We sell pool equipment under our own brand and have it made under contract. We want a corded robotic pool cleaner for private owners who now brush and vacuum by hand.

1. Volume is 20,000 a year. It is a mid-priced product: unit cost matters, but a leaking machine costs us more than a good seal.
2. It cleans the floor, walls and waterline of pools up to 3 m deep, in tile, concrete or liner. It scrubs as well as sucks, and travels at 12 m/min or faster.
3. It passes at least 16 m³ of water an hour through its filter.
4. It holds at least 2 litres of debris and stops 200 micron grit, with a finer stage for 60 micron silt. The owner lifts the debris out from above without tools.
5. Power comes from our existing poolside unit: 24 V and at most 200 W, through 15 m of two-core floating cable, 9 mm thick. Commands arrive on the same cores as steps between 24 and 21 V.
6. Protection is IP68 at 3 m, in chlorinated or salt water, with long spells in full sun.
7. Without its cable it weighs at most 11 kg dry. It fits within 500 mm long, 450 mm wide and 340 mm high, with everything that stands up included.
8. People haul it out by the handle or by the cable: allow 160 N on either. Once lifted, it empties itself within 15 s.
9. A 12 mm test finger must not reach the pump's rotor through the outlet.
10. Scrubbing parts and cable can be changed with nothing more than a screwdriver, and without opening any sealed space.
11. Its state can be read from the pool's edge.
12. The maker is a general appliance contractor with a toolroom, plastics and rubber moulding, casting, presswork, machining, painting and electronics assembly. It has the usual suppliers of motors, seals, fasteners, textiles and foam.

The designer's answer:

**What the pool asks of the machine**

1. *Load cases.* Three metres of water is 0.3 bar on every seal. The supply gives 200 W / 24 V = 8.3 A for everything on board. The brief allows for a pull of 160 N on the handle or the cable; a fast lift full of water reaches 180 N. Under water the machine should weigh almost nothing, or it will not stay on a wall.

**Getting from floor to wall**

2. *Two tracks, not four wheels.* With axles 340 mm apart and the side covers' lower edges 6.2 mm off the floor, a four-wheeled machine grounds on any ridge higher than that between its wheels. A track carries the weight between the wheels too, where a rail on the side frame backs its lower run over 226 mm. Different speeds on the two sides steer it. The tracks are TPU, 33 mm wide. Each is moulded 7.2 mm short, so it tensions itself without a tensioner.

3. *One dry box, not a motor in each flank.* Motors inside the track loops would need two more sealed housings and more cable entries. Instead both 42 mm gearmotors lie end to end across the hull in one box 225 mm wide, and the pump motor hangs in a tower of its cover. Only three rotating shafts leave the box. Each has a bearing and a double-lip seal.

4. *An idler between pinion and wheel.* A 12-tooth pinion meshing directly with the 26-tooth wheel would put the motor 38 mm from the axle, inside the rear roller. With a 26-tooth idler the motor's axis lies 80 mm from the roller's, against 45 + 21 = 66 mm for the two radii, which leaves room for the walls.
   - Speed: 140 rpm × 12/26 = 65 rpm, and × 24 × 9.2 mm = 14.3 m/min.
   - Force: 1.2 N m × 26/12, less losses, is 2.3 N m, or 2.3 / 0.035 = 66 N per track. Climbing takes about 6 N in all; the rest is for scrubbing, cable drag and edges.

**Scrubbing faster than it travels**

5. *Four finned rollers driven from inside the wheels.* Each wheel has 38 internal teeth that drive a 24-tooth gear, so the rollers turn at 102 rpm. Their 45 mm radius then gives 29 m/min at the fins, twice the travel speed. The front rollers reach 14 mm ahead of the tracks and meet the wall first. In reverse the tracks lead by 5 mm. A sintered steel hexagon spreads a jammed roller's torque from the shaft's flats into the acetal gear.

**Moving 16 m³/h on 110 W**

6. *An axial pump with a wide outlet.* At 16 m³/h a 40 mm outlet throws away ½ × 4.44 kg/s × (3.54 m/s)² = 28 W in the jet; a 58 mm outlet throws away 6 W. The 56 mm impeller sits straight on a 3,000 rpm motor. The duct's hub locates on the pump's bearing boss and keeps about 1 mm at the blade tips. The upward jet also presses the tracks down.

7. *The flow goes through the basket.* Water enters a 172 × 26 mm slot between two rows of soft flaps, which end 8.7 mm above the floor, then passes a check flap into the basket. The rim closes the well above and squeezed foam closes the throat below, so the pump cannot draw past the basket there. Small leaks remain, for example round the pinion hubs, round the depth sensor and at an air slot in the deck. The walls carry 180 micron mesh, and a 50 micron pleated sleeve slips over them.

**Nearly weightless wet, quickly empty dry**

8. *A flooded hull with floats high and ballast low.* Five foam blocks of nearly 1.5 litres in all sit inside, and two steel plates lie under the floor. About 6 N should remain under water. The machine hangs nose down from its rear handle, so sixteen drain slots (1,900 mm²) lie at the front of the floor. Rubber flaps cover them, and the pump's suction holds these shut.

**Opening, lifting and the cable**

9. *The lid pops up.* Pressing the latch frees the hook, and two plungers with 14 N between them raise the rear edge 12 mm for the fingers. The basket then lifts out.

10. *Pull bypasses the plug.* A clamp on a ribbed post squeezes the 9 mm cable to 8 mm, below a flexible guard that only limits bending. The handle is glass-filled PP on six 4.2 mm screws.

11. *Current is shared out.* The pump takes 5.5 A and the drives 1.1 A each, 7.7 A in all. The controller caps the sum at 8.2 A. A voltage divider reads the commands. Phase and Hall leads have separate keyed plugs, and the leads from the cover have slack to lift it 90 mm. Five LEDs behind a dark rear panel show the state.

**How the pieces are made**

- *Hull, body, lid, frames, side covers:* ASA for the sun, injection moulded, mostly 3 mm thick with 1° draft. The painted trims are ABS.
- *Wheels and gears:* moulded acetal, which runs wet without grease. The wheels turn on HDPE bushes.
- *Motor box, cover, impeller:* PBT-GF30, stiff and low in water uptake. Bearing and seal seats are moulded undersize and bored.
- *Tracks and roller mats:* moulded TPU. The mats need four slides so the fins can slip out.
- *Metal:* roller shafts turned from 316 bar, ballast stamped. At 80,000 gear hubs a year, a powder press die pays, but the maker has no such press: a supplier must be found.
- *Cut to size:* PVC roller tube is sawn; mesh and throat foam are die-cut.
- *Bought:* motors, 688 bearings, 8 × 16 × 7 seals, IP68 connectors, sensors, pleated filter, screws.

**Assembly and service**

1. Press the bearings into the bare box and cover. Draw each motor shaft through its bearing by its threaded end, against a hollow anvil on the inner ring, so no force passes through the gearhead. Fit the seals last.
2. Add the board, plug in the leads, and close the cover on its gasket with 16 screws.
3. Lower the box into the tub; add the side and rear floats, the throat seal and the parts under the floor.
4. Build the body aside. Pass the supply plug through its deck, plug it in and clamp the cable. Add the last two floats, connect the leads, then lower the body and fix it with six screws.
5. Fit the impeller through the outlet, then the grille.
6. Drop in the basket and fit the lid. Its hinge screws are driven from below, where the front rollers will later be in the way. Then add rollers, side frames, gears, wheels, tracks and covers.

A worn mat opens at its eight dovetails and is changed in place. To change the cable, the grille and impeller come out first, because the duct's struts lie under the blades. The top then lifts, and the box stays shut.

**Check against the brief**

- Volume: the processes suit 20,000 a year; mould cycle times are to be worked out. Cost: not costed; suppliers' prices are needed.
- Floor, walls, waterline: to be tested, above all grip on smooth tile. At 16 m³/h the jet presses with 4.44 × 1.68 = 7.5 N, so 6 N of weight needs a friction coefficient of 0.8 unless suction helps; its share must be worked out first. Travel: 14.3 m/min against 12, at 24 V without slip; the cable's voltage drop is still to be allowed for.
- Flow: missed as yet. A 150 × 24 mm slot, with soft flaps that end 7 mm above the floor, would pass an estimated 15 ± 2 m³/h against 16. A faster pump would bring the total to about 5.5 × (16/15)³ + 2 × 1.1 = 8.9 A, over the 8.2 A cap, so the water's path is wider instead. From the low end of 13 m³/h its resistance has to fall by at least 1 − (13/16)² = 34%, which takes 16/13 = 1.23 times the area at each narrow place. The slot, the check flap's opening and the gap under the soft flaps have 1.24 times, for 0.03 litres of the basket. The pump's inlet needs more than that, to make up for the mesh, the outlet and its grille, which keep their sizes, but the duct's screws are driven past its mouth with 1.2 mm to spare. Its mouth, its struts and their height over the pump have to be worked out anew, and a flow rig must show 16 m³/h before release. The model does not yet have this wider inlet. At 16 m³/h the wider gap slows the water under the flaps, ends included, from 1.05 to about 0.85 m/s, so the pick-up of grit is to be tested too.
- Debris: met, about 2.4 litres beside the wide throat, against 2; 180 and 50 micron against 200 and 60, though the model does not yet specify the mesh's 180; no tools.
- Power: 8.2 A × 24 V = 197 W for the motors leaves 3 W for electronics and lights; the total is to be measured. Commands: to be tested with the poolside unit.
- IP68 at 3 m: to be tested. Chlorine, salt and sun: not shown; the PP handle needs a UV-stabilised grade, and the acetal, which chlorine attacks, must be aged in pool water.
- Mass: 9.5 kg estimated against 11, to be weighed. Size: met, 436 × 400 × 301 mm including the cable guard, against 500 × 450 × 340.
- Lifting at 160 N: to be tested at handle and clamp. A very fast lift: missed as yet. With all 8.8 litres aboard it would reach (9.5 + 8.8) × 9.81 = 180 N, and not every owner will pause at the surface because the instructions ask for it. What the jerk of the lift adds has to be measured first, with a load cell on a full machine. The handle, the clamp and the posts and screws that carry them must then be designed and tested for 180 N plus that jerk before release. The model does not yet have this strengthening.
- Emptying: about 9 s estimated against 15, to be timed from handle and cable.
- Test finger: met, widest grille gap 8.4 mm against 12.
- Service with a screwdriver: met, though the cable takes several steps.
- State lights: provided at the rear, so hidden from ahead; the buyer must say if that will do. Legibility in sun to be tested.

Two weaknesses stay open. At peak torque the pulling run of a track stretches about 13 mm, and its teeth jump at 14 mm, so the current limit must hold; 1 mm is too little, and the track must be stiffened or the limit lowered. A push of about 30 N on the edge of the open lid starts to dent its front lip, which needs a broader stop. The model has neither change yet.

design.py (build123d, millimetres) builds the pieces and their assembly, and ends with product, the parts list, where each made piece names the folder of its shop programs. Its other words: bodies: what moves as one, the first standing still; joins: how the copies of a body hold; joints: a tree, each at 0 in the pose drawn; stops: copies that meet at the end of a range; couples: gears, screws, belts and cables; followers: pushed along until they touch; rolls: how it runs on the floor; springs: their two ends; cables: drawn only; order: each copy with the way it comes from, and how far; show: about six seconds of the product at work; along: threaded on before the wire is fixed; limbs: a latch, tab or flap that bends as part of its piece; yearly: how many are made in a year; spec: the ratings, loads, sizes and flows of such a product; drives: what moves each axis. Part 1 of 3:

FILE: design.py
"""Corded twin-track pool cleaner. The front is -y, the floor z = 0."""
import math
from functools import cache

from build123d import *


SIDES = (1, -1)
DRAFT = 1
WALL = 3
PILOT = {2.9: 2.3, 3.5: 2.8, 4.2: 3.3}  # cored holes for thread-forming screws
CLEAR = {2.9: 3.2, 3.5: 3.9, 4.2: 4.6}
BOSS = {2.9: 5.8, 3.5: 7, 4.2: 8.4}


def polar(r, angle, about=(0, 0)):
    return (about[0] + r * math.cos(math.radians(angle)), about[1] + r * math.sin(math.radians(angle)))


def both(points):
    """Each point and its twin on the left."""
    return [(s * x, *rest) for x, *rest in points for s in SIDES]


def twinned(half):
    """A whole outline from its right half."""
    return [*half, *[(-x, *rest) for x, *rest in reversed(half)]]


# Tracks and wheels
TRACK_PITCH, WHEEL_TEETH, RUN_TEETH = 9.2, 24, 37  # inner teeth
AXLE_Y, AXLE_Z = RUN_TEETH * TRACK_PITCH / 2, 41
CORD_R = WHEEL_TEETH * TRACK_PITCH / math.tau
WHEEL_R, BELT_R, TOOTH_R = 33.6, 37.4, 29.2  # it takes 14 of slack to ride over these teeth; the peak torque stretches the pulling run by 13
TRACK_STRETCH = 1.8  # each end is moulded this much short, which gives 25 N in each run
TRACK_X = (164, 197)
TRACK_TEETH_X = (174, 184.5)
LUG_ROOT, LUG_TIP, LUG_CHAMFER = 5, 1.8, 2.5
POST_D, POST_END = 36, 183  # wheel post
BUSH_D, BUSH_DISC_D, BUSH_SCREW_R = 40, 46, 13
WHEEL_END = 195

# Gears
MODULE, PINION_TEETH, IDLER_TEETH, SPUR_TEETH, SHIFT, BACKLASH = 2, 12, 26, 26, 0.3, 0.2
RING_MODULE, RING_TEETH, ROLLER_GEAR_TEETH = 1.5, 38, 24
SPUR_X, RING_X, GEAR_WIDTH = 164.5, 187, 8
IDLER_AT = (AXLE_Y - MODULE * (IDLER_TEETH + SPUR_TEETH) / 2, AXLE_Z)
PINION_ANGLE = 171
MOTOR_AT = polar(MODULE * (IDLER_TEETH + PINION_TEETH) / 2, PINION_ANGLE, IDLER_AT)
IDLER_POST_D, PINION_HUB_D = 10, 17
GEAR_HUB = (15, 4.5)  # the steel hexagon in each roller gear: across flats, length

# Rollers
ROLLER_R, FINS, FIN_ROOT_R = 45, 22, 31
FIN_BEND = 0.4  # the floor bends each fin back by this much
ROLLER_X = (4, 141)
FIN_SLITS = ((21, 63, 105), (13, 31, 55, 73, 97, 115))  # from the outer end, on every other fin
SEAM_TABS, SEAM_TAB, SEAM_EDGES, SEAM_GAP = 8, (5, 12), (2.3, 6.6), 0.8  # dovetails that close the mat between two fins: neck and head
ROLLER_OFFSET = RING_MODULE * (RING_TEETH - ROLLER_GEAR_TEETH) / 2
ROLLER_ANGLE = 180 - math.degrees(math.asin((ROLLER_R - AXLE_Z) / ROLLER_OFFSET))
WHEELS = {"front": (-AXLE_Y, AXLE_Z), "rear": (AXLE_Y, AXLE_Z)}
ROLLERS = {end: polar(ROLLER_OFFSET, ROLLER_ANGLE, at) for end, at in WHEELS.items()}
TUBE_D, TUBE_WALL, TUBE_X, MAT_STRETCH = 55, 3, (7, 138), 0.6
SHAFT_D, SHAFT_FLAT, ACROSS_FLATS, JOURNAL_D = 8, 3.2, 6, 6  # one flat drives the adapters, two each gear and the impeller
SHAFT_X, JOURNAL_END, SHAFT_TAP = (0.5, 192.5), 4.5, 11
SHAFT_FLATS = (TUBE_X[1] + 2.5, RING_X - 0.2)  # where the long flat ends and the two short ones start
CLIP_GROOVE, CLIP = (6, 0.75), (12, 0.7)  # E-clip DIN 6799, size 6
ROLLER_BUSH_D, ROLLER_BUSH_X = 11, 147
FOOT_SCREWS = (63, 76)  # centre support, from the roller's axis

# Side frames and covers
FRAME_X = (144, 163)
FRAME_OUTLINE = [(-221, 10, 40), (208, 10, 38), (208, 78, 45), (152, 121, 24), (-100, 103, 400), (-221, 103, 50)]
FRAME_BAND = [(-95, 101), (-40, 97), (112, 95, 30), (146, 115), (132, 116.5)]
FRAME_SCREWS = [(-118, 87), (4, 87), (121, 87), (-108, 32), (25, 32)]
FRAME_SEAT_X, DECK_END = 159, -150
SPIGOT, FRAME_SPIGOTS = 2.5, FRAME_SCREWS[2::2]  # frames and body each sit this deep on spigots of the tub, and the motor box's own spigots in slots of the tub
COVER_X, COVER_R, COVER_SEAT_X = 200, 34.8, 186
COVER_SCREWS = [(y, 22) for y in (-82, 0, 82)]  # under the insert
COVER_PEGS = both([(45, 58)])
INSERT_OUTLINE = twinned([(106, 13, 0.6), (85, 31, 2)])
INSERT_HOOKS, HOOK_REACH = both([(22, 26, 1), (60, 18, -1)]), 9.6  # where each catches, and whether up or down
RECESS_DEPTH = 3

# Chassis tub
SPLIT_Z = 104  # the body stands on the tub here
FLOOR_Z, TUB_WALL, TUB_X, ARCH_R = 14, 3.5, 143.5, 49
TUB_FRONT = -167
INTAKE_Y, INTAKE = -67, (172, 26)
SKIRT_Y, SKIRT_SCREWS, SKIRT_LENGTH, SKIRT_TIP_Z = 22, (-110, -40, 40, 110), 244, 8.7
DRAINS, DRAIN_SCREW_PITCH = both([(70, -102)]), 60  # at the front of the floor, which hangs lowest from the handle
DRAIN_SLOTS, DRAIN_SLOT, DRAIN_SLOT_PITCH, DRAIN_AHEAD = 8, (9, 14, 2), 11.5, 14.5  # a row ahead of each flap's screws
DRAIN_FLAP, DRAIN_SPINE = (100, 24.5, 1), (8, 2.5)  # length, reach from its screws and thickness; width and thickness under the screws
BALLAST_AT, BALLAST, BALLAST_PITCH = both([(72, -14)]), (120, 30, 2.5), 80
BALLAST_HOLE, BALLAST_CORNER = 4.2, 5
TOWERS, REAR_SCREWS = both([(102, -143), (126, -35)]), both([(149, 147)])
BOSS_TOP, TOWER_CORE_Z, BASKET_Z = 29, 87, 30
THROAT_SEAL, THROAT_Z = (3.2, 3), 27.9  # width and thickness of the foam that the basket squeezes by 0.9, and its seat

# Body. Stations: y; x at the split; the flank's crease (x, z); the top of the shoulder (x, z); z of the crown; the lid's scoop (outer x, inner x, depth)
STATIONS = [
    (-190, 129, (102, 146), (88, 157), 159, (53, 51, -0.6)),
    (-150, 147, (124, 152), (98, 173), 176, (58.5, 55, 2.2)),
    (-105, 156, (141, 157), (105, 187), 190, (66, 57, 6.5)),
    (-56, 159, (151, 161), (107, 198), 201, (69, 58.5, 8)),
    (-10, 159.4, (155.5, 164), (107, 204), 207, (67, 59, 6)),
    (33, 159.4, (157, 165), (107, 208), 211, (61, 57, 1)),
    (60, 159.4, (157, 165), (107, 209), 212, (59, 56, 0.3)),
]
SEAM = [(98, -186), (100.5, -172), (110.5, -150), (124, -105), (134, -56), (139.5, -10), (143, 34)]  # between lid and trim, in plan
# Rear levels: z, half width, y at the middle, corner radius, radius of the back
LEVELS = [(SPLIT_Z, 159.4, 192, 48, 900), (117, 158.9, 181, 46, 850), (165, 157, 157, 42, 850), (176, 146, 145, 40, 750), (198, 120, 128, 46, 400), (218, 96, 110, 50, 330)]
DECK_LEVELS = [(138, 125, 136, 62, 400), (202, 116.7, 118.6, 62, 350), (218, 114.6, 105, 62, 340)]
NICHE_X, NICHE_Z, NICHE_LEVELS = 68, 180, [(170, 121, 120.7, 62, 375), (208, 116, 119.3, 62, 345)]  # in the deck's back, under the handle
ROOF = [(0, 204.5, 207.5), (33, 208, 211), (75, 209.5, 213), (140, 205, 208.5)]  # y, z at the shoulder, z of the crown
LOUVRE_X, LOUVRE_Z, LOUVRE_Y, LOUVRE_STEP = 80, 152, 150, (7, 7)
LEDGE_Z, LEDGE_Y = 175, 52.4
LID_FRONT, LID_REAR, TRIM_REAR, TRIM_Z = -182, 22, 33, 109
GAP, REAR_GAP = 0.5, 2
UNDER = WALL + 0.8  # the body lies this far under lid and trims
TONGUE = [(45.5, 11.8), (52.5, 20)]
WELL, WELL_Z = twinned([(80, -161.8, 6), (92, -130, 6), (113, -130, 6), (113, 4, 6), (82, 4, 6), (74, 11.7, 6)]), 157  # the basket's rim shuts its floor, which parts the pump's suction from the lid's slots
BROW_Z, BROW_Y, NOSE_Y = 142, -181, -165
NOSE_RIBS = (-60, -20, 20, 60)
TRIM_SCREWS = [(125, -128, 143), (140, -62, 151), (146.5, 14, 155)]
OUTLET_Y, OUTLET_Z, OUTLET_D, GRILLE_D = 69, 213.2, 58, 66
DUCT_Z, DUCT_SCREWS = 198, [polar(43, 45 + 90 * k, (0, OUTLET_Y)) for k in range(4)]
OUTLET_COLLAR_Z, CABLE_COLLAR_Z, GRILLE_TAB = 201.5, 207.6, 10
STRUTS, STRUT_Z = 10, (163.4, 171)  # they centre the pump in its duct, and screen the inlet
CABLE_AT, CABLE_D, CABLE_LEAN = (-64, 55, 213), 9, 10
SPIRAL = (7, 7.2, 24)  # the strain relief's turns, their pitch and their start
COLLAR_Z = SPIRAL[2] + SPIRAL[0] * SPIRAL[1] + 3
PANEL_OUTLINE = twinned([(71, 119, 6), (78, LOUVRE_Z - WALL - 0.2)])
PANEL_SCREWS = both([(52, 137)])
LIGHTS, LIGHT_PITCH, LIGHT_Z = 5, 15.5, 134
LIGHT_BOARD, LIGHT_BOARD_Y, LIGHT_SCREW_X, LIGHT_LEDGE = (96, 15, 1.6), 159, 42, 1
LIGHT_LEAD_X = LIGHT_PITCH / 2
SENSOR_Y, SENSOR_SCREW_X = -171, 30
LEAD_CLIPS, CLIP_SEAT_Z = [(40, -136, -1), (100, -1, 1)], 143  # the screw of each, and the side on which the lead lies

# Lid and latch
HINGE_AT, HINGE_X, HINGE_PIN, LUG, LUG_PITCH = (-176, 149), 68, (3, 20), 3.8, 4.35  # each hinge has two lugs on the lid and three on its bracket
LID_LUGS = [s * HINGE_X + k * LUG_PITCH for s in SIDES for k in SIDES]
FASCIA, FASCIA_Y, NOTCH = (1.7, 11.5), -179.6, 32  # it shuts the nose between brow and lid: its middle is on the body, its ends on the hinge brackets
BRACKET_LENGTH, BRACKET_SCREWS = 49, both([(13, SENSOR_Y)])
HINGE_SCREWS = [(s * HINGE_X + x, y) for s in SIDES for x, y in BRACKET_SCREWS]
PIN_X = 2 * LUG_PITCH + LUG / 2 - HINGE_PIN[1]
LID_OPEN, GUSSET = 100, [(-173.5, 151), (-165.5, 157.4), (-124, 180), (-124, 190), (-173.5, 175)]
SLOTS, SLOT_PITCH, SLOT, SLOT_Y = 9, 9.6, (5, 10), -41
GILL_Y, GILLS, GILL_PITCH = -15, 3, 9
LATCH_X, LATCH_FRONT, LATCH_Z, LATCH_SLOPE = 53, -17, 201, 11
LATCH_AT, LATCH_SWING, TRUNNION_D = (0, 196), 12, 5  # the pivot lies before the catch, so that a pull on the lid draws the hook in
CARRIER_Z, CARRIER_SCREWS = 185, both([(69, -4)])
CATCH_Y, CATCH_Z, BARB, BARB_Z, HOOK_ROOT_Z = 1.5, 172, 1.6, 171.6, 197.8
SPRINGS_AT, SPRING = both([(28, -10)]), dict(wire=0.6, outer=8, active_coils=5, free_length=15, fitted_length=11)
# Two plungers press 14 N under the shut lid, against 5 N of a finger on the latch and 2 N of weight, so it springs up 12 for the fingers
PLUNGERS, KEEPER_SCREWS, KEEPER_THICK = both([(44, 3.4)]), both([(27, 3.4)]), 2.5
PLUNGER_D, PLUNGER_RANGE, PLUNGER_FLANGE = 9, (-1.5, 11), (11.6, 1.5)
PLUNGER_SPRING = dict(wire=0.6, outer=6.4, active_coils=16, free_length=43, fitted_length=23)

# Handle: upper and lower edge of its outer face, and the depth of the wall under each
HANDLE = [
    ((122.5, 53, 201), (142, 53, 180), 32, 12),
    ((121, 86, 202), (141, 92, 180), 30, 11),
    ((113, 109, 206), (134, 124, 184), 20, 10),
    ((92, 127, 216), (108, 151, 195), 16, 9),
    ((50, 140, 226), (57, 167, 206), 15, 9),
    ((0, 143, 229), (0, 171, 210), 15, 9),
]
HANDLE_SCREWS, HANDLE_SEAT_Z = both([(128, 66), (125.9, 92), (126, 111)]), 170.6
SLEEVE_X, SLEEVE_RIBS = (19, 80), 12  # it wraps the arch, and sits right of the middle

# Motor box and motors
BOX_X, BOX_Y, BOX_Z, BOX_WALL = 112.5, (7, 107.5), (20.5, 90), 3.5
BOX_FLANGE = 11
BOX_SCREWS = [*both([(x, y) for x in (22, 64, 106) for y in (1, 113.5)]), *both([(118.5, 14), (118.5, 48)])]
BOX_FEET, BOX_FOOT_D, BOX_PAD, BOX_PAD_D = both([(101, 25)]), 8, (0, 57), 5  # the pad props the tub's floor against the suction
BOX_SLIP = 0.5  # each way in the tub's three slots: those of the feet lie across the robot and square the box, that of the pad lies along it and centres the box
MOTOR_FACE, MOTOR_D, MOTOR_LENGTH, MOTOR_PCD, MOTOR_PILOT, MOTOR_SHAFT, MOTOR_FLAT = 108, 42, 72, 35, 14, 30, 13
PAD = 4.3
BEARING, SEAL = (8, 16, 5), (8, 16, 7)  # 688 bearing; rubber-covered lip seal, type TC
SEAT_BOSS_D = BEARING[1] + 6.4
PUMP_FACE, PUMP_D, PUMP_LENGTH, PUMP_PCD = 155, 57, 70, 38
IMPELLER_D, IMPELLER_PITCH, BLADES, BLADE_ARC = 56, 60, 3, 100
SUPPLY_AT, SOCKETS = (-64, 42), [(58, 86), (58, 28)]
DEPTH_PORT, DEPTH_SENSOR_D = (-19, 72), 16  # in the box's floor: it looks through the tub at the pool, clear of the pump's suction
SOCKET_Z, PLUG_LENGTH = 8, 40
SUPPLY_SOCKET_Z, SUPPLY_PLUG = 10, (19, 34)  # the plug passes the hole in the deck
ANCHOR_Y, ANCHOR_THICK, CLAMP_Z, CLAMP, CLAMP_SCREW_X, CLAMP_GRIP = 54.5, 2.4, 178, (23, 10, 12), 8, 8  # the clamp squeezes the cable to its grip
FLOATS, FLOAT, FLOAT_Z, FLOAT_PEG_PITCH = both([(107.5, 73)]), (62, 112, 69), 97.5, 50  # the floats leave about 6 N of weight under water
REAR_FLOAT_AT, REAR_FLOAT = (0, 128), (46, 148, 45)
SIDE_FLOATS, SIDE_FLOAT = both([(127, -85)]), (21, 78, 92)
BOARD, BOARD_AT = (184, 44, 1.6), (0, 35, 33)
BOARD_SCREWS = both([(87, -17), (87, 17)]) + [(0, -17)]
BOARD_PLUGS = {"supply": (-70, -10), "left phases": (-69, 15), "left halls": (-52, 16), "pump phases": (-24, 6), "pump halls": (20, 17), "right halls": (52, 16), "right phases": (69, 15), "lights": (72, -16), "infrared": (56, -16), "depth": (40, -16)}

# Basket
BASKET, BASKET_TOP, BASKET_WALL, BASKET_RIM = (208, 108), 160, 2, 8
BASKET_LUG_Z, BASKET_LUG, FILTER_Z = 147, (14, 1.4), (35.5, 128.5)
HASP_WIDTH, HASP_TIP = 22, (4.1, 141.3)  # its tab stands off the wall, a finger above the fine filter
BASKET_WINDOWS = ((4, 42, 48), (2, 38, 44))  # number, width and pitch on the long and on the short walls
WINDOW_Z, MESH_CORNER = ((39, 79), (85, 123)), 3
CHIMNEY_Z, FLAP_PEGS = 60, [(x, INTAKE_Y - 10.5) for x in (-60, 0, 60)]
FLAP_ROOT, FLAP_THICK, FLAP_OPEN = INTAKE_Y - 7, 1.6, 70
LID_POSTS = both([(84, INTAKE_Y)])


# ---------------------------------------------------------------- features that many pieces share


def shrunk(points, d):
    """A polygon of corners (x, y[, radius]) with every side moved in by d."""
    turn = math.copysign(1, sum(a[0] * b[1] - b[0] * a[1] for a, b in zip(points, [*points[1:], points[0]])))
    out = []
    for k, p in enumerate(points):
        here = Vector(*p[:2])
        u, v = (here - Vector(*points[k - 1][:2])).normalized(), (Vector(*points[(k + 1) % len(points)][:2]) - here).normalized()
        q = here + Vector(-u.Y - v.Y, u.X + v.X) * (turn * d / (1 + u.dot(v)))
        radius = max(p[2] - d * turn * math.copysign(1, u.cross(v).Z), 0.3) if len(p) > 2 else None
        out.append((q.X, q.Y, radius) if radius else (q.X, q.Y))
    return out


def contour(points, z=0):
    """The closed outline through corners (x, y[, radius])."""
    corners = []
    for k, p in enumerate(points):
        here = Vector(p[0], p[1], z)
        u, v = ((Vector(q[0], q[1], z) - here).normalized() for q in (points[k - 1], points[(k + 1) % len(points)]))
        half = math.acos(max(u.dot(v), -1)) / 2
        corners.append([here + u * (p[2] / math.tan(half)), here + (u + v).normalized() * (p[2] / math.sin(half) - p[2]), here + v * (p[2] / math.tan(half))] if len(p) > 2 else [here])
    edges = []
    for this, following in zip(corners, [*corners[1:], corners[0]]):
        edges += [Edge.make_three_point_arc(*this)] if len(this) > 1 else []
        edges += [Edge.make_line(this[-1], following[0])] if (this[-1] - following[0]).length > 1e-6 else []
    return Wire(edges)


def oblong(x0, x1, y0, y1, radius=None):
    return [(x, y, radius) if radius else (x, y) for x, y in ((x0, y0), (x1, y0), (x1, y1), (x0, y1))]


def centred(width, depth, radius=None, at=(0, 0)):
    return oblong(at[0] - width / 2, at[0] + width / 2, at[1] - depth / 2, at[1] + depth / 2, radius)


def lean(height, draft=DRAFT):
    return abs(height) * math.tan(math.radians(draft))


def drafted(points, z0, z1, draft=DRAFT, plane=Plane.XY):
    """The outline at z0, extruded to z1 and narrowing by the draft."""
    if not draft:
        return Solid.extrude(plane * Face(contour(points, z0)), plane.z_dir * (z1 - z0))
    return Solid.make_loft([plane * contour(points, z0), plane * contour(shrunk(points, lean(z1 - z0, draft)), z1)], ruled=True)


def turned(profile):
    """A profile of (radius, z[, corner radius]) revolved about Z."""
    return Solid.revolve(Plane.XZ * Face(contour(profile)), 360, Axis.Z)


def rod(d, z0, z1, draft=0):
    """A round of diameter d at its tip z1, growing toward z0 by the draft."""
    return turned([(0, z0), (d / 2 + lean(z1 - z0, draft), z0), (d / 2, z1), (0, z1)])


def block(x0, x1, y0, y1, z0, z1):
    return drafted(oblong(x0, x1, y0, y1), z0, z1, 0)


def pilot(screw, mouth, bottom):
    """The cored hole of a thread-forming screw, with its lead-in."""
    r, way = PILOT[screw] / 2, math.copysign(0.4, bottom - mouth)
    return turned([(0, mouth), (r + 0.4, mouth), (r, mouth + way), (r - lean(bottom - mouth, 0.6), bottom), (0, bottom)])


def socket_for(d, mouth, bottom):
    """The seat of a spigot of diameter d, with 0.1 of play and a lead-in."""
    r, way = d / 2 + 0.05, math.copysign(0.6, bottom - mouth)
    return turned([(0, mouth - way), (r + 0.6, mouth - way), (r + 0.6, mouth), (r + 0.03, mouth + way), (r, bottom), (0, bottom)])


def elongated(shape, reach):
    """A round about Z drawn out along x by this much each way: a slot, or the boss round it."""
    halves = [Pos(s * reach, 0) * (shape & block(*sorted((0, s * 50)), -50, 50, -200, 200)) for s in SIDES]
    return Solid.extrude(halves[0].faces().filter_by(Plane.YZ)[0], (-2 * reach, 0, 0)).fuse(*halves)


def keyed(z0, z1, flats=(-ACROSS_FLATS / 2, ACROSS_FLATS / 2)):
    """The core of a bore for a shaft with flats at these y, snug at z1."""
    return rod(SHAFT_D + 0.1, z0, z1, 0.6) & drafted(oblong(-SHAFT_D, SHAFT_D, flats[0] - 0.05, flats[1] + 0.05), z1, z0, -0.6)


def flats_off(z0):
    """What two flats take off a shaft from z0 to its end."""
    return [block(-5, 5, *sorted((s * ACROSS_FLATS / 2, s * 5)), z0, 200) for s in SIDES]


def at_each(places, shape):
    return [Pos(*place) * shape for place in places]


def across(s, at=(0, 0), x=0, turn=0):
    """The place of a piece whose z runs outward on side s; turn goes from the rear over the top."""
    return Plane((s * x, *at), x_dir=(0, s, 0), z_dir=(s, 0, 0)).location * Rot(0, 0, turn if s > 0 else 180 - turn)


def gear_outline(module, teeth, shift=0, backlash=BACKLASH, tip=1, root=1.25):
    """Involute teeth of 20 degrees, one of them on +x."""
    pitch_r, pressure = module * teeth / 2, math.radians(20)
    base_r, tip_r, root_r = pitch_r * math.cos(pressure), pitch_r + module * (tip + shift), pitch_r - module * (root - shift)
    involute = lambda r: math.sqrt((r / base_r) ** 2 - 1) - math.acos(base_r / r)
    half = lambda r: math.degrees((module * (math.pi / 2 + 2 * shift * math.tan(pressure)) - backlash) / (2 * pitch_r) + involute(pitch_r) - involute(max(r, base_r)))
    radii = [root_r + (tip_r - root_r) * k / 5 for k in range(6)]
    edges, step = [], 360 / teeth
    for a in (k * step for k in range(teeth)):
        edges += [
            Edge.make_spline([Vector(polar(r, a - half(r))) for r in radii]),
            Edge.make_three_point_arc(*(polar(tip_r, a + k * half(tip_r)) for k in (-1, 0, 1))),
            Edge.make_spline([Vector(polar(r, a + half(r))) for r in reversed(radii)]),
            Edge.make_three_point_arc(*(polar(root_r, a + b) for b in (half(root_r), step / 2, step - half(root_r)))),
        ]
    return Face(Wire(edges))


# ---------------------------------------------------------------- the skin


def bowed(a, b, rise):
    way = (b - a).normalized()
    return (a + b) / 2 + Vector(way.Z, 0, -way.X) * rise


@cache
def fore_skin(depth=0.0):
    """Flanks, shoulders and lid as one solid, taken this far under the outer face."""
    sections = []
    for y, foot, crease, shoulder, crown, (outer, inner, scoop) in STATIONS:
        height = lambda x: crown - (crown - shoulder[1]) * (x / shoulder[0]) ** 2
        slope = (foot - crease[0]) / (crease[1] - SPLIT_Z)
        half = [(foot + 8 * slope, SPLIT_Z - 8), crease, shoulder, (outer, height(outer)), (inner, height(inner) - scoop)]
        right = [Vector(x, y, z) for x, z in shrunk(twinned(half), depth)[:5]]
        rises = (3.5 * slope + 0.05, (right[2] - right[1]).length / 45, 0.15, 0.05)
        arcs = [(a, bowed(a, b, rise), b) for a, b, rise in zip(right, right[1:], rises)]
        flip = lambda p: Vector(-p.X, y, p.Z)
        arcs += [(right[4], Vector(0, y, crown - scoop - depth), flip(right[4])), *[[flip(p) for p in reversed(arc)] for arc in reversed(arcs)]]
        sections.append(Wire([*(Edge.make_three_point_arc(*arc) for arc in arcs), Edge.make_line(flip(right[0]), right[0])]))
    return Solid.make_loft(sections)


def stern(z, half, back, corner, sweep, front=0):
    """A plan with straight sides, round corners and a swept back."""
    centre = (half - corner, back - sweep + math.sqrt((sweep - corner) ** 2 - (half - corner) ** 2))
    turn = math.degrees(math.acos((half - corner) / (sweep - corner)))
    arc = [Vector(*polar(corner, a, centre), z) for a in (0, turn / 2, turn)]
    twin, start = [Vector(-p.X, p.Y, z) for p in reversed(arc)], Vector(half, front, z)
    end = Vector(-half, front, z)
    return Wire([Edge.make_line(start, arc[0]), Edge.make_three_point_arc(*arc), Edge.make_three_point_arc(arc[2], (0, back, z), twin[0]),
                 Edge.make_three_point_arc(*twin), Edge.make_line(twin[2], end), Edge.make_line(end, start)])


def stacked(levels, depth, front=0):
    """A ruled loft through such plans, taken this far under the outer face."""
    moved = shrunk(twinned([(half, z) for z, half, *_ in levels]), depth)
    rows = [(z, half, back - (was - half), corner - (was - half), sweep) for (half, z), (_, was, back, corner, sweep) in zip(moved, levels)]
    return Solid.make_loft([stern(*row, front) for row in rows], ruled=True)


@cache
def aft_wall(depth=0.0):
    (z0, *first), (z1, *second) = LEVELS[:2]
    below = (z0 - 8, *(a + (a - b) * (8 - depth) / (z1 - z0) for a, b in zip(first, second)))  # the wall keeps its thickness down to the rim
    return stacked([below, *LEVELS[1:]], depth, 5)


@cache
def aft_skin(depth=0.0):
    """The rear of the body with its deck, the handle's ledge, the niche and the louvre steps."""
    roof = [Wire([Edge.make_three_point_arc((-214, y, 4 * side - 3 * crown - depth), (0, y, crown - depth), (214, y, 4 * side - 3 * crown - depth)),
                  *Wire.make_polygon([(214, y, 4 * side - 3 * crown - depth), (214, y, 240), (-214, y, 240), (-214, y, 4 * side - 3 * crown - depth)], close=False).edges()]) for y, side, crown in ROOF]
    deck = stacked(DECK_LEVELS, depth)
    run, rise = LOUVRE_STEP
    steps = [stacked([(LOUVRE_Z - 9, 130, LOUVRE_Y - k * run + 2 + k, 30, 650), (LOUVRE_Z + (k + 1) * rise + 0.4 * k, 129, LOUVRE_Y - k * run - 1, 30, 650)], depth) for k in range(2)]
    steps.append(stacked([(LOUVRE_Z - 9, 130, LOUVRE_Y - 2 * run + 5, 30, 650), (LEDGE_Z + 9, 129, LOUVRE_Y - 2 * run - 3, 30, 650)], depth))
    well = drafted(oblong(-LOUVRE_X - depth, LOUVRE_X + depth, 110, 220), LOUVRE_Z - depth, LEDGE_Z + 2, -3)
    with BuildPart() as skin:
        add(aft_wall(depth))
        add(Solid.make_loft(roof), mode=Mode.SUBTRACT)
        add(drafted(oblong(-200, 200, LEDGE_Y - depth, 260), LEDGE_Z - depth, 226, -DRAFT) - deck, mode=Mode.SUBTRACT)
        add(well - steps, mode=Mode.SUBTRACT)
        add(drafted(oblong(-NICHE_X - depth, NICHE_X + depth, 100, 140), NICHE_Z - depth, 203, -3) - stacked(NICHE_LEVELS, depth), mode=Mode.SUBTRACT)
    return skin.part


@cache
def hull(depth=0.0):
    """The body's outside, or the room this far inside it."""
    step = [(x, y + depth) for x, y in TONGUE] + [(TONGUE[1][0] + 0.4, LID_REAR + REAR_GAP + depth)]
    step = [(x - 0.4 * depth, y) for x, y in step]
    edge = SEAM[-1][0] - 2.2 - depth
    behind = twinned([*step, (edge, LID_REAR + REAR_GAP + depth), (edge, TRIM_REAR + GAP + depth), (170, TRIM_REAR + GAP + depth), (170, 220)])
    with BuildPart() as body:
        add(fore_skin(UNDER + depth) & block(-170, 170, -188, TRIM_REAR + 5 + depth, 90, 220))
        add(drafted(oblong(-170, 170, -200, NOSE_Y + depth), BROW_Z - depth, 180, -DRAFT), mode=Mode.SUBTRACT)
        add(aft_skin(depth) & drafted(behind, 165, 220, 0.6).fuse(drafted(behind, 165, 90, -0.6)))
    return body.part


def lid_plan(grow=0.0, rear=LID_REAR, relief=0.0):
    """The prism over the lid's outline; the relief near the hinge lets it swing past the trims."""
    right, left = (Edge.make_spline([Vector(s * (x + grow - relief * (y < -140)), y, 120) for x, y in SEAM]) for s in SIDES)
    face = Face(Wire([right, Edge.make_line(right @ 1, left @ 1), left, Edge.make_line(left @ 0, right @ 0)]))
    return Solid.extrude(face, (0, 0, 110)) & block(-160, 160, -200, rear, 100, 240)


def panel_window(grow=0.0):
    """The prism through the light panel; with clearance it is the body's window, which is open at the top."""
    (x0, z0, radius), (x1, z1) = PANEL_OUTLINE[:2]
    over = 4 * bool(grow)
    return drafted(shrunk(twinned([(x0, z0, radius), (x1 + over * (x1 - x0) / (z1 - z0), z1 + over)]), -grow), -(LOUVRE_Y + 3), -200, 0, Plane.XZ)


def hinge_lug(x, z_root):
    """A lug round the hinge line, drafted from its root."""
    y, z = HINGE_AT
    way = math.copysign(1, z - z_root)
    nose = drafted([(y - 4, z_root), (y + 4, z_root), (y + 3.75, z + 3.8 * way, 3.6), (y - 3.75, z + 3.8 * way, 3.6)], x - LUG, x + LUG, 0, Plane.YZ)
    return nose & drafted(centred(LUG + 0.2, 14, at=(x, y)), z_root, z + 5 * way, 0.6)


def along_x(d, x0, x1, at):
    return Plane.YZ.location * Pos(*at) * rod(d, x0, x1)


def fascia(length, front=FASCIA_Y):
    thick, height = FASCIA
    return drafted(oblong(-length / 2, length / 2, front, front + thick), BROW_Z, BROW_Z + height, 0.6)


@cache
def make_body():
    panel_top = PANEL_OUTLINE[1][1]
    bosses = [*[(*at, SPLIT_Z, 15) for at in REAR_SCREWS], *[(*at, DUCT_Z, 11.5) for at in DUCT_SCREWS], *[(*at, panel_top, 12) for at in PANEL_SCREWS]]
    well_floor = [rod(BOSS[3.5], WELL_Z - 1, CLIP_SEAT_Z, DRAFT).moved(Pos(x, y)) for x, y, *_ in (*KEEPER_SCREWS, *LEAD_CLIPS)]
    brow_end = drafted([(90, BROW_Y + 0.05), (112, BROW_Y + 4.3), (112, BROW_Y + 6.7), (90, BROW_Y + 2.45)], BROW_Z - 1, 115)
    brow_end = brow_end & hull(WALL / 2) - drafted([(80, 100), (80, BROW_Z - 9), (105, BROW_Z - 9, 13), (113, 110)], 170, 190, 0, Plane.XZ)
    rib = drafted([(NOSE_Y, SPLIT_Z - 1), (NOSE_Y - 4, SPLIT_Z - 1), (NOSE_Y - 11, BROW_Z), (NOSE_Y, BROW_Z)], -3, 3, 0, Plane.YZ) & drafted(centred(2.4, 30, at=(0, NOSE_Y - 5)), BROW_Z - 1, SPLIT_Z - 1, 0.6)
    with BuildPart() as body:
        add(hull())
        # a raised bead behind each gill panel, flat seats for the grille and the strain relief, and the mound round the latter
        beads = Compound([drafted(oblong(*sorted((s * 104, s * 141)), LID_REAR + REAR_GAP + 0.8, TRIM_REAR - 1, 2), 170, 215) for s in SIDES]) & fore_skin(-2)
        add([*beads.solids(), Pos(0, OUTLET_Y) * rod(GRILLE_D + 2, 206, OUTLET_Z, 10), Pos(*CABLE_AT) * turned([(0, -7), (27, -7), (26.6, -3.4), (17, -0.5), (16.5, 0), (0, 0)])])
        # hollowed round the nose's wall and its four ribs, the basket's well, the screw wells, bosses and pads
        add(hull(WALL) - [
            drafted(centred(290, 3.2, at=(0, NOSE_Y + 0.6)), BROW_Z, SPLIT_Z - 1, 0.6), *at_each([(x, 0) for x in NOSE_RIBS], rib),
            Pos(0, OUTLET_Y) * rod(OUTLET_D + 8, 216, OUTLET_COLLAR_Z, 5), Pos(*CABLE_AT[:2]) * rod(25, 216, CABLE_COLLAR_Z, 5),
            drafted(shrunk(WELL, -WALL), WELL_Z - WALL, 230, -0.6), *well_floor, *at_each(HANDLE_SCREWS, rod(16, LEDGE_Z, HANDLE_SEAT_Z, 10)),
            *at_each(TOWERS, rod(11.6, 210, SPLIT_Z - 1, 0.6)), *[Pos(x, y) * rod(11.4, 200, z - WALL, DRAFT) for x, y, z in both(TRIM_SCREWS)],
            *[Pos(x, y) * rod(BOSS[3.5], 216, z, 0.6) for x, y, z, _ in bosses],
        ], mode=Mode.SUBTRACT)
        add([drafted(twinned([(170, -200), (170, -166), (92, BROW_Y)]), 90, 180, 0), drafted(WELL, WELL_Z, 230, -0.6)], mode=Mode.SUBTRACT)
        # the brow's lip with its rounded ends, and the fascia with its notch; bosses of the infrared module
        add([drafted(centred(182, 2.4, at=(0, BROW_Y + 1.25)), BROW_Z - 1, BROW_Z - 9), brow_end, brow_end.mirror(Plane.YZ),
             fascia(2 * HINGE_X - BRACKET_LENGTH - GAP, FASCIA_Y + 1) - drafted(centred(NOTCH, 8, at=(0, FASCIA_Y)), BROW_Z + 2.5, BROW_Z + 15, -5),
             *at_each(both([(SENSOR_SCREW_X, SENSOR_Y)]), rod(BOSS[2.9], BROW_Z - 1, BROW_Z - 9, DRAFT))])
        # a bevel on the tongue behind the latch; the outlet with a finger recess before it, whose slot lets the air out as it sinks; the cable hole and the light panel's window
        tongue_y, recess_y = TONGUE[0][1], OUTLET_Y - GRILLE_D / 2 - 6
        add([
            drafted([(tongue_y - 0.5, 206.2), (tongue_y + 5, 211), (tongue_y - 0.5, 211)], -TONGUE[1][0], TONGUE[1][0], 0, Plane.YZ),
            Pos(0, OUTLET_Y) * rod(OUTLET_D + 3.9, 216, OUTLET_COLLAR_Z - 1, 0.6), drafted(centred(15, 15, 2, (0, recess_y)), OUTLET_Z - 4.2, 216, -10), drafted(centred(9, 3, 1, (0, recess_y + 3)), 206, 210, -DRAFT),
            Pos(*CABLE_AT[:2]) * rod(SUPPLY_PLUG[0] + 0.9, 216, 204, 0.6), panel_window(0.15),
        ], mode=Mode.SUBTRACT)
        # the brow's edge is bevelled between the hinges, so that the open lid bears on it only beside them
        add(drafted([(BROW_Y - 1, BROW_Z - 2.5), (BROW_Y + 2, BROW_Z + 0.5), (BROW_Y - 1, BROW_Z + 0.5)], 10 - HINGE_X, HINGE_X - 10, 0, Plane.YZ), mode=Mode.SUBTRACT)
        # holes for the basket, the lid's gussets, a lead, the tub's spigots and the screws
        add([
            drafted(shrunk(BASKET_PLAN, -5.6), WELL_Z - WALL - 1, WELL_Z + 1, -DRAFT),
            *[drafted(centred(width, 6, at=(x, NOSE_Y + 1.5)), z, 175, -DRAFT) for x, z, width in ((0, BROW_Z + 3.5, 4.4), *both([(HINGE_X, WELL_Z - 1, 2 * LUG_PITCH + 6)]))],
            *at_each(both([(SENSOR_SCREW_X, SENSOR_Y)]), pilot(2.9, BROW_Z, BROW_Z - 7.8)), *at_each(HINGE_SCREWS, rod(CLEAR[2.9], BROW_Z - WALL - 1, BROW_Z + 1)),
            *at_each(KEEPER_SCREWS, pilot(3.5, WELL_Z, WELL_Z - 12)), *[Pos(x, y) * pilot(3.5, CLIP_SEAT_Z, CLIP_SEAT_Z + 12) for x, y, _ in LEAD_CLIPS],
            *at_each(TOWERS, rod(7.6, 215, SPLIT_Z + SPIGOT + WALL, 0.6).fuse(rod(CLEAR[3.5], SPLIT_Z, SPLIT_Z + 7), socket_for(BOSS[3.5] + 0.1, SPLIT_Z, SPLIT_Z + SPIGOT))),
            *[Pos(x, y) * rod(7.6, 200, z, DRAFT).fuse(rod(CLEAR[3.5], z - 3, z + 1)) for x, y, z in both(TRIM_SCREWS)],
            *[Pos(x, y) * pilot(3.5, z, z + depth) for x, y, z, depth in bosses], *at_each(HANDLE_SCREWS, rod(CLEAR[4.2], HANDLE_SEAT_Z - 1, LEDGE_Z + 1)),
            block(-200, 200, -220, 220, 80, SPLIT_Z),
        ], mode=Mode.SUBTRACT)
    return body.part


@cache
def make_trim_right():
    with BuildPart() as trim:
        add(fore_skin() - fore_skin(WALL))
        add(drafted([(80, -183), (131, -174), (170, -167), (170, TRIM_REAR), (80, TRIM_REAR)], TRIM_Z, 220, 0), mode=Mode.INTERSECT)
        add(lid_plan(GAP / 2, TRIM_REAR + 0.5), mode=Mode.SUBTRACT)
        add([Pos(x, y) * rod(BOSS[3.5], 200, z, 0.6) & fore_skin(WALL / 2) - lid_plan(GAP) for x, y, z in TRIM_SCREWS])
        add([Pos(x, y) * pilot(3.5, z, z + 30) & fore_skin(WALL - 0.6) for x, y, z in TRIM_SCREWS], mode=Mode.SUBTRACT)
    return trim.part


def make_trim_left():
    with BuildPart() as trim:
        add(make_trim_right())
        mirror(about=Plane.YZ, mode=Mode.REPLACE)
    return trim.part


@cache
def make_lid():
    inside = fore_skin(WALL / 2)
    with BuildPart() as lid:
        add(fore_skin())
        add([fore_skin(-1.5) & drafted(oblong(*sorted((s * 107.5, s * 152)), GILL_Y - 8, 40), 160, 215, 0) & drafted([(GILL_Y - 1, 160), (GILL_Y + 2, 215), (45, 215), (45, 160)], -160, 160, 0, Plane.YZ) for s in SIDES])
        add(fore_skin(WALL), mode=Mode.SUBTRACT)
        add(drafted(centred(190, 2.6, at=(0, LID_FRONT + 1.2)), 166, HINGE_AT[1] + 5, 0.6) & inside)
        add(lid_plan(-GAP / 2, relief=1.4) & block(-160, 160, LID_FRONT, 30, 140, 230), mode=Mode.INTERSECT)
        # three gills in each shoulder, nine air slots, the latch's window, the notch over the sensor
        gills = [drafted(centred(15, 1.6, at=(s * 127, GILL_Y + GILL_PITCH * (k + 1))), 170, 215, -DRAFT) for s in SIDES for k in range(GILLS)]
        add([gill - fore_skin(-0.4) for gill in gills], mode=Mode.SUBTRACT)
        with Locations((0, SLOT_Y)), GridLocations(SLOT_PITCH, 0, SLOTS, 1):
            add(drafted(centred(*SLOT, 1), 185, 205, 0), mode=Mode.SUBTRACT)
        add(drafted(oblong(-LATCH_X - GAP, LATCH_X + GAP, LATCH_FRONT - GAP - 0.4, 40, 3.4), 190, 215, 0), mode=Mode.SUBTRACT)
        add(drafted(centred(NOTCH, 8, at=(0, LID_FRONT)), 150, 159.5, 5), mode=Mode.SUBTRACT)
        # hinge lugs, bosses of the latch carrier, keepers of its trunnions, posts that hold the basket down
        add([hinge_lug(x, 168) & inside for x in LID_LUGS])
        add([drafted(GUSSET, -100, 100, 0, Plane.YZ) & drafted(centred(LUG - 0.2, 70, at=(x, -150)), 190, 150, 0.6) & inside for x in LID_LUGS])
        add([along_x(HINGE_PIN[0] + 0.25, x - LUG, x + LUG, HINGE_AT) for x in LID_LUGS], mode=Mode.SUBTRACT)
        add([boss & inside for boss in at_each(CARRIER_SCREWS, rod(BOSS[3.5], 210, CARRIER_Z, 0.6))])
        with Locations(CARRIER_SCREWS):
            add(pilot(3.5, CARRIER_Z, CARRIER_Z + 18), mode=Mode.SUBTRACT)
        add([drafted(centred(2, 12, at=(s * (LATCH_X + 3.5), LATCH_AT[0])), 210, LATCH_AT[1] + TRUNNION_D / 2 + 0.2) & inside for s in SIDES])
        cross = drafted(centred(2.2, 16), 205, BASKET_TOP + BASKET_WALL, 0.6).fuse(drafted(centred(16, 2.2), 205, BASKET_TOP + BASKET_WALL, 0.6))
        add([post & inside for post in at_each(LID_POSTS, cross)])
    return lid.part


def pin_bore():
    """The hole of a hinge pin, from the right: a lead-in, a shoulder to stop on, and a way for the drift that takes it out."""
    r, mouth = HINGE_PIN[0] / 2, PIN_X + HINGE_PIN[1]
    return across(1, HINGE_AT) * turned([(0, PIN_X - 2), (r - 0.5, PIN_X - 2), (r - 0.5, PIN_X), (r, PIN_X), (r, mouth - 0.5), (r + 0.2, mouth - 0.1), (r + 0.2, mouth + 1), (0, mouth + 1)])


def make_hinge_bracket():
    """It is pinned to the lid on the bench, then screwed onto the brow from below. Origin: the middle of its hinge in x, the robot's own y = 0, at the floor."""
    z, foot = BROW_Z, BROW_Z + 2.2
    with BuildPart() as bracket:
        add(fascia(BRACKET_LENGTH))
        # a foot with three lugs and two bosses, and the slots in which the lid's lugs swing
        add([drafted(oblong(-17, 17, FASCIA_Y + 0.5, SENSOR_Y + 4), z, foot), *[hinge_lug(2 * k * LUG_PITCH, z) & block(-20, 20, FASCIA_Y + 0.3, 0, z, 160) for k in (-1, 0, 1)]])
        add([*[drafted(centred(LUG + 0.9, 12, at=(s * LUG_PITCH, HINGE_AT[0])), foot, z + 15, -0.6) for s in SIDES], pin_bore()], mode=Mode.SUBTRACT)
        add([*at_each(BRACKET_SCREWS, rod(BOSS[2.9], z, z + 9.5, DRAFT)), *[drafted(centred(5, 2.4, at=(s * (2 * LUG_PITCH + 1), SENSOR_Y - 1.4)), z, z + 8.5) for s in SIDES]])
        add(at_each(BRACKET_SCREWS, pilot(2.9, z, z + 7.8)), mode=Mode.SUBTRACT)
    return bracket.part


def latch_top(y, under=0.0):
    return (y, LATCH_Z + lean(y - LATCH_FRONT, LATCH_SLOPE) - under)

def make_latch():
    y, z = LATCH_AT
    plan = twinned([(LATCH_X, LATCH_FRONT, 3), (LATCH_X, TONGUE[1][1] - REAR_GAP), (TONGUE[0][0] + 0.5, TONGUE[0][1] - REAR_GAP)])
    heel = polar(math.hypot(12, z - CARRIER_Z), 180 + math.degrees(math.atan2(z - CARRIER_Z, 12)) - LATCH_SWING, LATCH_AT)
    with BuildPart() as latch:
        add(drafted([latch_top(LATCH_FRONT), latch_top(20), latch_top(20, 2.8), latch_top(LATCH_FRONT, 2.8)], -LATCH_X, LATCH_X, 0, Plane.YZ) & drafted(plan, 190, 215, 0))
        for k in range(3):  # grip ribs
            with Locations(Pos(0, *latch_top(LATCH_FRONT + 5.5 + 8 * k)) * Rot(LATCH_SLOPE, 0, 0)):
                add(drafted(centred(2 * LATCH_X - 12, 5, 2.4), -0.4, 0.9, 40))
        # cheeks with trunnions and a stop each way, the hook, the springs' seats
        cheek = [heel, (y - 1, CARRIER_Z + 1), (y + 4, CARRIER_Z), (y + 8, CARRIER_Z), latch_top(y + 8.6, 1), latch_top(heel[0] - 0.4, 1)]
        add([drafted(cheek, s * 48, s * 54, 0, Plane.YZ) & drafted(centred(2.8, 50, at=(s * (LATCH_X - 1.6), 0)), 207, CARRIER_Z - 1, 0.6) for s in SIDES])
        add([along_x(TRUNNION_D, s * (LATCH_X - 1.5), s * (LATCH_X + 6), LATCH_AT) for s in SIDES])
        add([block(*sorted((s * (LATCH_X - 1.5), s * LATCH_X)), y - 2.6, y + 2.6, z, latch_top(y, 2)[1]) for s in SIDES])
        hook = [(CATCH_Y - BARB - 0.2, 202.6), (CATCH_Y - BARB - 0.1, HOOK_ROOT_Z), (CATCH_Y + 0.1, HOOK_ROOT_Z), (CATCH_Y + 0.5, BARB_Z), (CATCH_Y - BARB, BARB_Z), (CATCH_Y - BARB, BARB_Z - 1.1), (CATCH_Y + 1.6, BARB_Z - 6), (CATCH_Y + 3.1, BARB_Z - 6), (CATCH_Y + 3.6, 203.6)]
        add(drafted(hook, -14, 14, 0, Plane.YZ) & drafted(centred(26, 20), 205, BARB_Z - 7))
        seat = CARRIER_Z + SPRING["fitted_length"]
        with Locations(SPRINGS_AT):
            add(turned([(1.4, 200.6), (4.5, 200.6), (4.3, seat), (2.9, seat), (2.7, seat - 2.5), (1.6, seat - 2.5)]))
    return latch.part


def make_latch_carrier():
    y, z = LATCH_AT
    with BuildPart() as carrier:
        add(drafted(oblong(-75, 75, LATCH_FRONT - 2, TONGUE[0][1] - REAR_GAP, 4), CARRIER_Z - WALL, CARRIER_Z, 0))
        add(drafted(centred(128, 2, at=(0, LATCH_FRONT - 0.8)), CARRIER_Z, CARRIER_Z + 7))
        add(block(-16, 16, CATCH_Y - 4, 20, 180, 190), mode=Mode.SUBTRACT)
        r = TRUNNION_D / 2 + 0.15
        for s in SIDES:
            add(drafted(centred(3, 12, at=(s * (LATCH_X + 2.2), y)), CARRIER_Z, z + 2))
            add(drafted([(y - r - 0.2, z + 3), (y - r, z - r, r), (y + r, z - r, r), (y + r + 0.2, z + 3)], s * 50, s * 60, 0, Plane.YZ), mode=Mode.SUBTRACT)
        with Locations(SPRINGS_AT):
            add(turned([(1.5, CARRIER_Z), (2.9, CARRIER_Z), (2.7, CARRIER_Z + 3), (1.6, CARRIER_Z + 3)]))
        with Locations(CARRIER_SCREWS):
            add(rod(CLEAR[3.5], 180, 190), mode=Mode.SUBTRACT)
    return carrier.part


def coil(spring):
    return ring(spring["outer"] - 2 * spring["wire"], spring["outer"], spring["fitted_length"])


def make_latch_spring():
    return coil(SPRING)


def catch_core():
    """The room under the catch's lip, and the window in the keeper's foot that forms it."""
    return drafted(oblong(-15.6, 15.6, CATCH_Y - 2.2, CATCH_Y + 0.6), WELL_Z - 1, CATCH_Z, 0.6)


def make_latch_keeper():
    """The catch, and the guides of the plungers. It lies on the well's floor, which so needs no window."""
    flange, thick = PLUNGER_FLANGE
    stop = WELL_Z - PLUNGER_RANGE[0] + thick + PLUNGER_RANGE[1]
    with BuildPart() as keeper:
        add(drafted(centred(2 * PLUNGERS[0][0] + 16, 15.6, 7, (0, PLUNGERS[0][1])), WELL_Z, WELL_Z + KEEPER_THICK))
        add([drafted(oblong(-15, 15, CATCH_Y - 5.2, CATCH_Y + 0.15), WELL_Z + 1, CATCH_Z + 4, 0.6), *at_each(PLUNGERS, rod(flange + 3.2, WELL_Z + 1, stop + WALL, 0.6))])
        add([catch_core(), *at_each(KEEPER_SCREWS, rod(CLEAR[3.5], WELL_Z - 1, WELL_Z + 4)),
             *at_each(PLUNGERS, rod(flange + 0.4, WELL_Z - 1, stop, 0.6).fuse(rod(PLUNGER_D + 0.8, stop, stop + 4)))], mode=Mode.SUBTRACT)
    return keeper.part


def make_plunger():
    """Origin: on its axis, at the floor."""
    (flange, thick), foot, top = PLUNGER_FLANGE, WELL_Z - PLUNGER_RANGE[0], CARRIER_Z - WALL
    with BuildPart() as plunger:
        add([rod(flange, foot, foot + thick), rod(PLUNGER_D, foot + 1, top, 0.6)])
        fillet(plunger.edges().group_by(Axis.Z)[-1], 1.5)
        add(rod(PLUNGER_SPRING["outer"] + 0.3, foot - 1, WELL_Z + PLUNGER_SPRING["fitted_length"], 0.6), mode=Mode.SUBTRACT)
    return plunger.part


def make_plunger_spring():
    return coil(PLUNGER_SPRING)


# ---------------------------------------------------------------- handle

HANDLE_ROWS = [(*top, *low, *depths) for top, low, *depths in HANDLE]
HANDLE_ROWS += [(-r[0], *r[1:3], -r[3], *r[4:]) for r in HANDLE_ROWS[-2::-1]]
HANDLE_END = len(HANDLE_ROWS) - 1


def handle_row(u):
    """The handle's row at u, 0 at its right foot, on a smooth curve through the given ones."""
    k, rows = min(max(int(u), 0), HANDLE_END - 1), HANDLE_ROWS
    before = rows[k - 1] if k else [2 * a - b for a, b in zip(rows[0], rows[1])]
    after = rows[k + 2] if k + 2 <= HANDLE_END else [2 * a - b for a, b in zip(rows[-1], rows[-2])]
    t = u - k
    return [b + t * (c - a + t * (2 * a - 5 * b + 4 * c - d + t * (3 * (b - c) + d - a))) / 2 for a, b, c, d in zip(before, rows[k], rows[k + 1], after)]


def handle_loft(u0, u1, shape, count=21):
    """A loft of sections across the handle; shape gives each one's corners from width, drop and the two depths."""
    wires = []
    for k in range(count):
        row = handle_row(u0 + (u1 - u0) * k / (count - 1))
        across = Vector(row[3] - row[0], row[4] - row[1])
        plane = Plane(row[:3], x_dir=across, z_dir=across.cross(Vector(0, 0, 1)))
        wires.append(plane * contour(shape(across.length, row[5] - row[2], row[6], row[7])))
    return Solid.make_loft(wires)


def handle_section(depth, below=0.0, heel=0.0):
    def shape(width, drop, upper, lower):
        corners = [(-lean(upper + below, 3), -upper - below), (0, 0, 3.2), (width / 2, drop / 2 + 1, 60), (width, drop, 6), (width + lean(lower + below, 3), drop - lower - below)]
        return shrunk(corners + [(corners[-1][0] - heel, corners[-1][1] - 0.1)] * bool(heel), depth)
    return shape


@cache
def make_handle():
    ends = [drafted(oblong(-170, 170, 20, HANDLE[0][0][1] + depth), 168, 215, -DRAFT) for depth in (0, WALL)]
    with BuildPart() as handle:
        add(handle_loft(0, HANDLE_END, handle_section(0)) - ends[0])
        room = handle_loft(0.08, HANDLE_END - 0.08, handle_section(WALL, 8)) - ends[1]
        ribs = [drafted(centred(2.2, 90, at=(x, 150)), 235, 170, 0.6) for x in (-66, -22, 22, 66)]
        bosses = at_each(HANDLE_SCREWS, rod(BOSS[4.2], 210, LEDGE_Z - 1, 0.6))
        add(room - [*ribs, *bosses], mode=Mode.SUBTRACT)
        add([boss & block(-160, 160, 100, 200, 140, LEDGE_Z + 11) for boss in bosses[-2:]])  # the rear ones stand on the ledge where the arch has left it
        add(block(-160, 160, 40, 200, 140, LEDGE_Z), mode=Mode.SUBTRACT)
        with Locations(HANDLE_SCREWS):
            add(pilot(4.2, LEDGE_Z, LEDGE_Z + 17.5), mode=Mode.SUBTRACT)
    return handle.part


SLEEVE_U = [min((k / 100 for k in range(300, 500)), key=lambda u: abs(handle_row(u)[edge] - x)) for edge, x in ((3, SLEEVE_X[1]), (0, SLEEVE_X[0]))]


@cache
def make_sleeve():
    def slit(width, drop, upper, lower):
        return [(7, -upper + 4), (width - 7, drop - lower + 6), (width - 7, -50), (7, -50)]

    def rib(width, drop, upper, lower):
        on_top = lambda share, over: (share * width, share * drop + over)
        return [on_top(0.22, 1.8), on_top(0.28, 3.9), (*on_top(0.55, 4.3), 60), on_top(0.93, 3.4), on_top(0.97, 1), (*on_top(0.55, 2.4), 60)]

    u0, u1 = SLEEVE_U
    with BuildPart() as sleeve:
        add(handle_loft(u0 - 0.3, u1 + 0.1, handle_section(-2.2, heel=2.5), 9) & block(*SLEEVE_X, 100, 200, 170, 240))
        step = (u1 - u0) / (SLEEVE_RIBS + 1)
        add([handle_loft(u0 + step * (k + 0.75), u0 + step * (k + 1.25), rib, 2) for k in range(SLEEVE_RIBS)])
        add([handle_loft(u0 - 0.3, u1 + 0.1, shape, 9) for shape in (handle_section(0.05, heel=2.5), slit)], mode=Mode.SUBTRACT)
    return sleeve.part


# ---------------------------------------------------------------- fittings of the deck and the rear


def make_grille():
    """Origin: the middle of its seat in the deck."""
    r, edge, under = OUTLET_D / 2, GRILLE_D / 2, OUTLET_COLLAR_Z - OUTLET_Z
    with BuildPart() as grille:
        add(turned([(r - 0.6, 2.4), (edge - 2, 2.4), (edge, 0.8), (edge, 0), (r + 1.92, 0), (r + 1.75, under - 2), (r + 0.25, under - 2), (r, 0)]))
        # two tabs, thinned and slit free of the skirt, with square barbs: only a screwdriver through the bars frees them
        tabs, root = block(-40, 40, -GRILLE_TAB / 2 - 0.5, GRILLE_TAB / 2 + 0.5, -20, 0), -2.1
        add(turned([(r + 1, under - 0.1), (r + 2.6, under - 0.1), (r + 2.6, under - 0.7), (r + 1.7, under - 2), (r + 1, under - 2)]) & tabs)
        add([rod(2 * r + 1.2, under - 2.5, root, 0.6) & tabs, *[drafted(centred(80, 1.9, at=(0, s * (GRILLE_TAB / 2 + 0.9))), under - 2.5, root) for s in SIDES]], mode=Mode.SUBTRACT)
        bars = [drafted(centred(2 * r + 1, 1.7, at=(0, 9.6 * k)), 2.2, root + 0.1) for k in range(-2, 3)]
        bars += [drafted(centred(1.7, 2 * r + 1, at=(9.6 * s, 0)), 2.2, root + 0.1) for s in SIDES]
        add([bar & rod(2 * r + 1, -4, 3) for bar in bars])
        add(drafted(centred(13, 11, 2.5, (0, -edge + 4)), 0, 2.4, 10))  # the tab that lifts it
    return grille.part


def make_duct():
    """Its hub slips over the pump's bearing boss, so the blades keep their gap whatever body and tub do. Origin: on the pump's axis, at the floor."""
    r, top, (low, high), hub = OUTLET_D / 2, OUTLET_COLLAR_Z - 2.3, STRUT_Z, SEAT_BOSS_D / 2 + 0.1
    with BuildPart() as duct:
        add(turned([(r + 0.25, top), (r, 177, 8), (r + 8, 170), (r + 9.5, 171.7), (r + 2.55, 178, 6), (r + 2.55, DUCT_Z), (r + 2.4, top)]))
        add(turned([(hub + 1.2, low), (hub + 2.5, low), (hub + 2.6, high), (hub, high), (hub + 0.1, low + 1.6)]))
        strut = [(hub + 1.8, low), (r + 8.2, low), (r + 8.4, 171.2), (r + 1.5, 177.5), (r + 1.5, 181), (r + 0.1, 181), (r - 0.05, high), (hub + 1.8, high)]
        with PolarLocations(0, STRUTS):
            add(drafted(strut, -2, 2, 0, Plane.XZ) & drafted(centred(100, 2), 182, low - 1, 0.6))
        add(turned([(r + 1, DUCT_Z - WALL), (r + 17.6, DUCT_Z - WALL), (r + 17.6, DUCT_Z), (r + 1, DUCT_Z)]))
        with Locations([(x, y - OUTLET_Y) for x, y in DUCT_SCREWS]):
            add(rod(CLEAR[3.5], 190, 200), mode=Mode.SUBTRACT)
    return duct.part


def relief_bore():
    return rod(CABLE_D + 0.4, -15, 95).fuse(rod(CABLE_D + 4, 130, COLLAR_Z + 5, DRAFT))


def make_strain_relief():
    """The spiral guard keeps the cable from kinking, and slides along it when the top is lifted; the clamp under it takes the pull. Z runs along the cable; its foot leans with the deck."""
    (turns, pitch, first), under = SPIRAL, CABLE_COLLAR_Z - CABLE_AT[2]
    collar, core, taper = COLLAR_Z, 8, 0.25
    thread = [(core - 1, -2.8), (core + 2.4, -1.5, 1.2), (core + 2.4, 1.5, 1.2), (core - 1, 2.8)]
    spiral = [Rot(0, 0, 30 * k + 15) * Pos(-taper * k / 12, 0, first + pitch * k / 12) * Plane.XZ.location * contour(thread) for k in range(-12, 12 * turns + 13)]
    with BuildPart() as relief:
        add(turned([(0, 3), (10.5, 3), (10.5, first - 1), (core, first + 1), (core - taper * turns, collar - 1), (8.9, collar), (8.6, collar + 11, 1), (0, collar + 11)]))
        add([Solid.make_loft(spiral[12 * k:12 * k + 13]) for k in range(turns + 2)])
        with BuildSketch(Plane.XY.offset(9)):
            RegularPolygon(12.2, 6)
        extrude(amount=11)
        with Locations(Rot(CABLE_LEAN, 0, 0)):
            add(turned([(0, under - 4.5), (9.2, under - 4.5), (10.7, under - 1.2), (10.7, under - 0.1), (9.9, under), (9.9, 0), (16, 0), (16, 2.6, 1), (12, 3), (11.6, 8), (0, 8)]))
            add(drafted(oblong(-2.5, 2.5, -17.5, -13), 0.3, 3.6, 0))  # the tab that lifts its flange
        add(relief_bore(), mode=Mode.SUBTRACT)
    return relief.part


LIGHTS_AT = Pos(0, LIGHT_BOARD_Y - LIGHT_BOARD[2], LIGHT_Z) * Rot(-90, 0, 0)


def resin_room(z):
    """The pocket from its ledge out to z, in the light board's frame."""
    return drafted(shrunk(centred(*LIGHT_BOARD[:2], 2), -0.6), LIGHT_BOARD[2], z, -0.6)


@cache
def make_light_panel():
    top = PANEL_OUTLINE[1][1]
    width, height, _ = LIGHT_BOARD
    inside = aft_wall(1.2)
    with BuildPart() as panel:
        add((aft_wall(0) - aft_wall(2.3)) & panel_window())
        # shelf with open slots for its screws; pocket and bosses for the board, and a ledge all round on which the board dams the resin
        add(drafted(oblong(-76.5, 76.5, top - WALL - 0.28, top + 0.28), -167, -131, 0.6, Plane.XZ) & inside)
        add([drafted([(x - 2.2, y - 10), (x + 2.2, y - 10), (x + 1.95, y + 2, 1.9), (x - 1.95, y + 2, 1.9)], top - 5, top + 2, 0) for x, y in PANEL_SCREWS], mode=Mode.SUBTRACT)
        outline = centred(width, height, 2, (0, LIGHT_Z))
        rooms = [LIGHTS_AT * resin_room(-8), drafted(shrunk(outline, LIGHT_LEDGE), -LIGHT_BOARD_Y + 1, -191, 0.6, Plane.XZ)]
        add((drafted(shrunk(outline, -2.1), -LIGHT_BOARD_Y + 7, -190, -0.6, Plane.XZ) - rooms) & inside)
        for x in both([(LIGHT_SCREW_X, LIGHT_Z)]):
            add(Plane.XZ.location * Pos(*x) * rod(BOSS[2.9], -190, -LIGHT_BOARD_Y, DRAFT) & inside)
            add(Plane.XZ.location * Pos(*x) * pilot(2.9, -LIGHT_BOARD_Y, -LIGHT_BOARD_Y - 8.6), mode=Mode.SUBTRACT)
        # a raised lens over each light
        lenses = [Plane.XZ.location * Pos(LIGHT_PITCH * (k - (LIGHTS - 1) / 2), LIGHT_Z) * rod(7, -160, -190, DRAFT) for k in range(LIGHTS)]
        add((Compound(lenses) & aft_wall(-0.6)) - inside)
    return panel.part
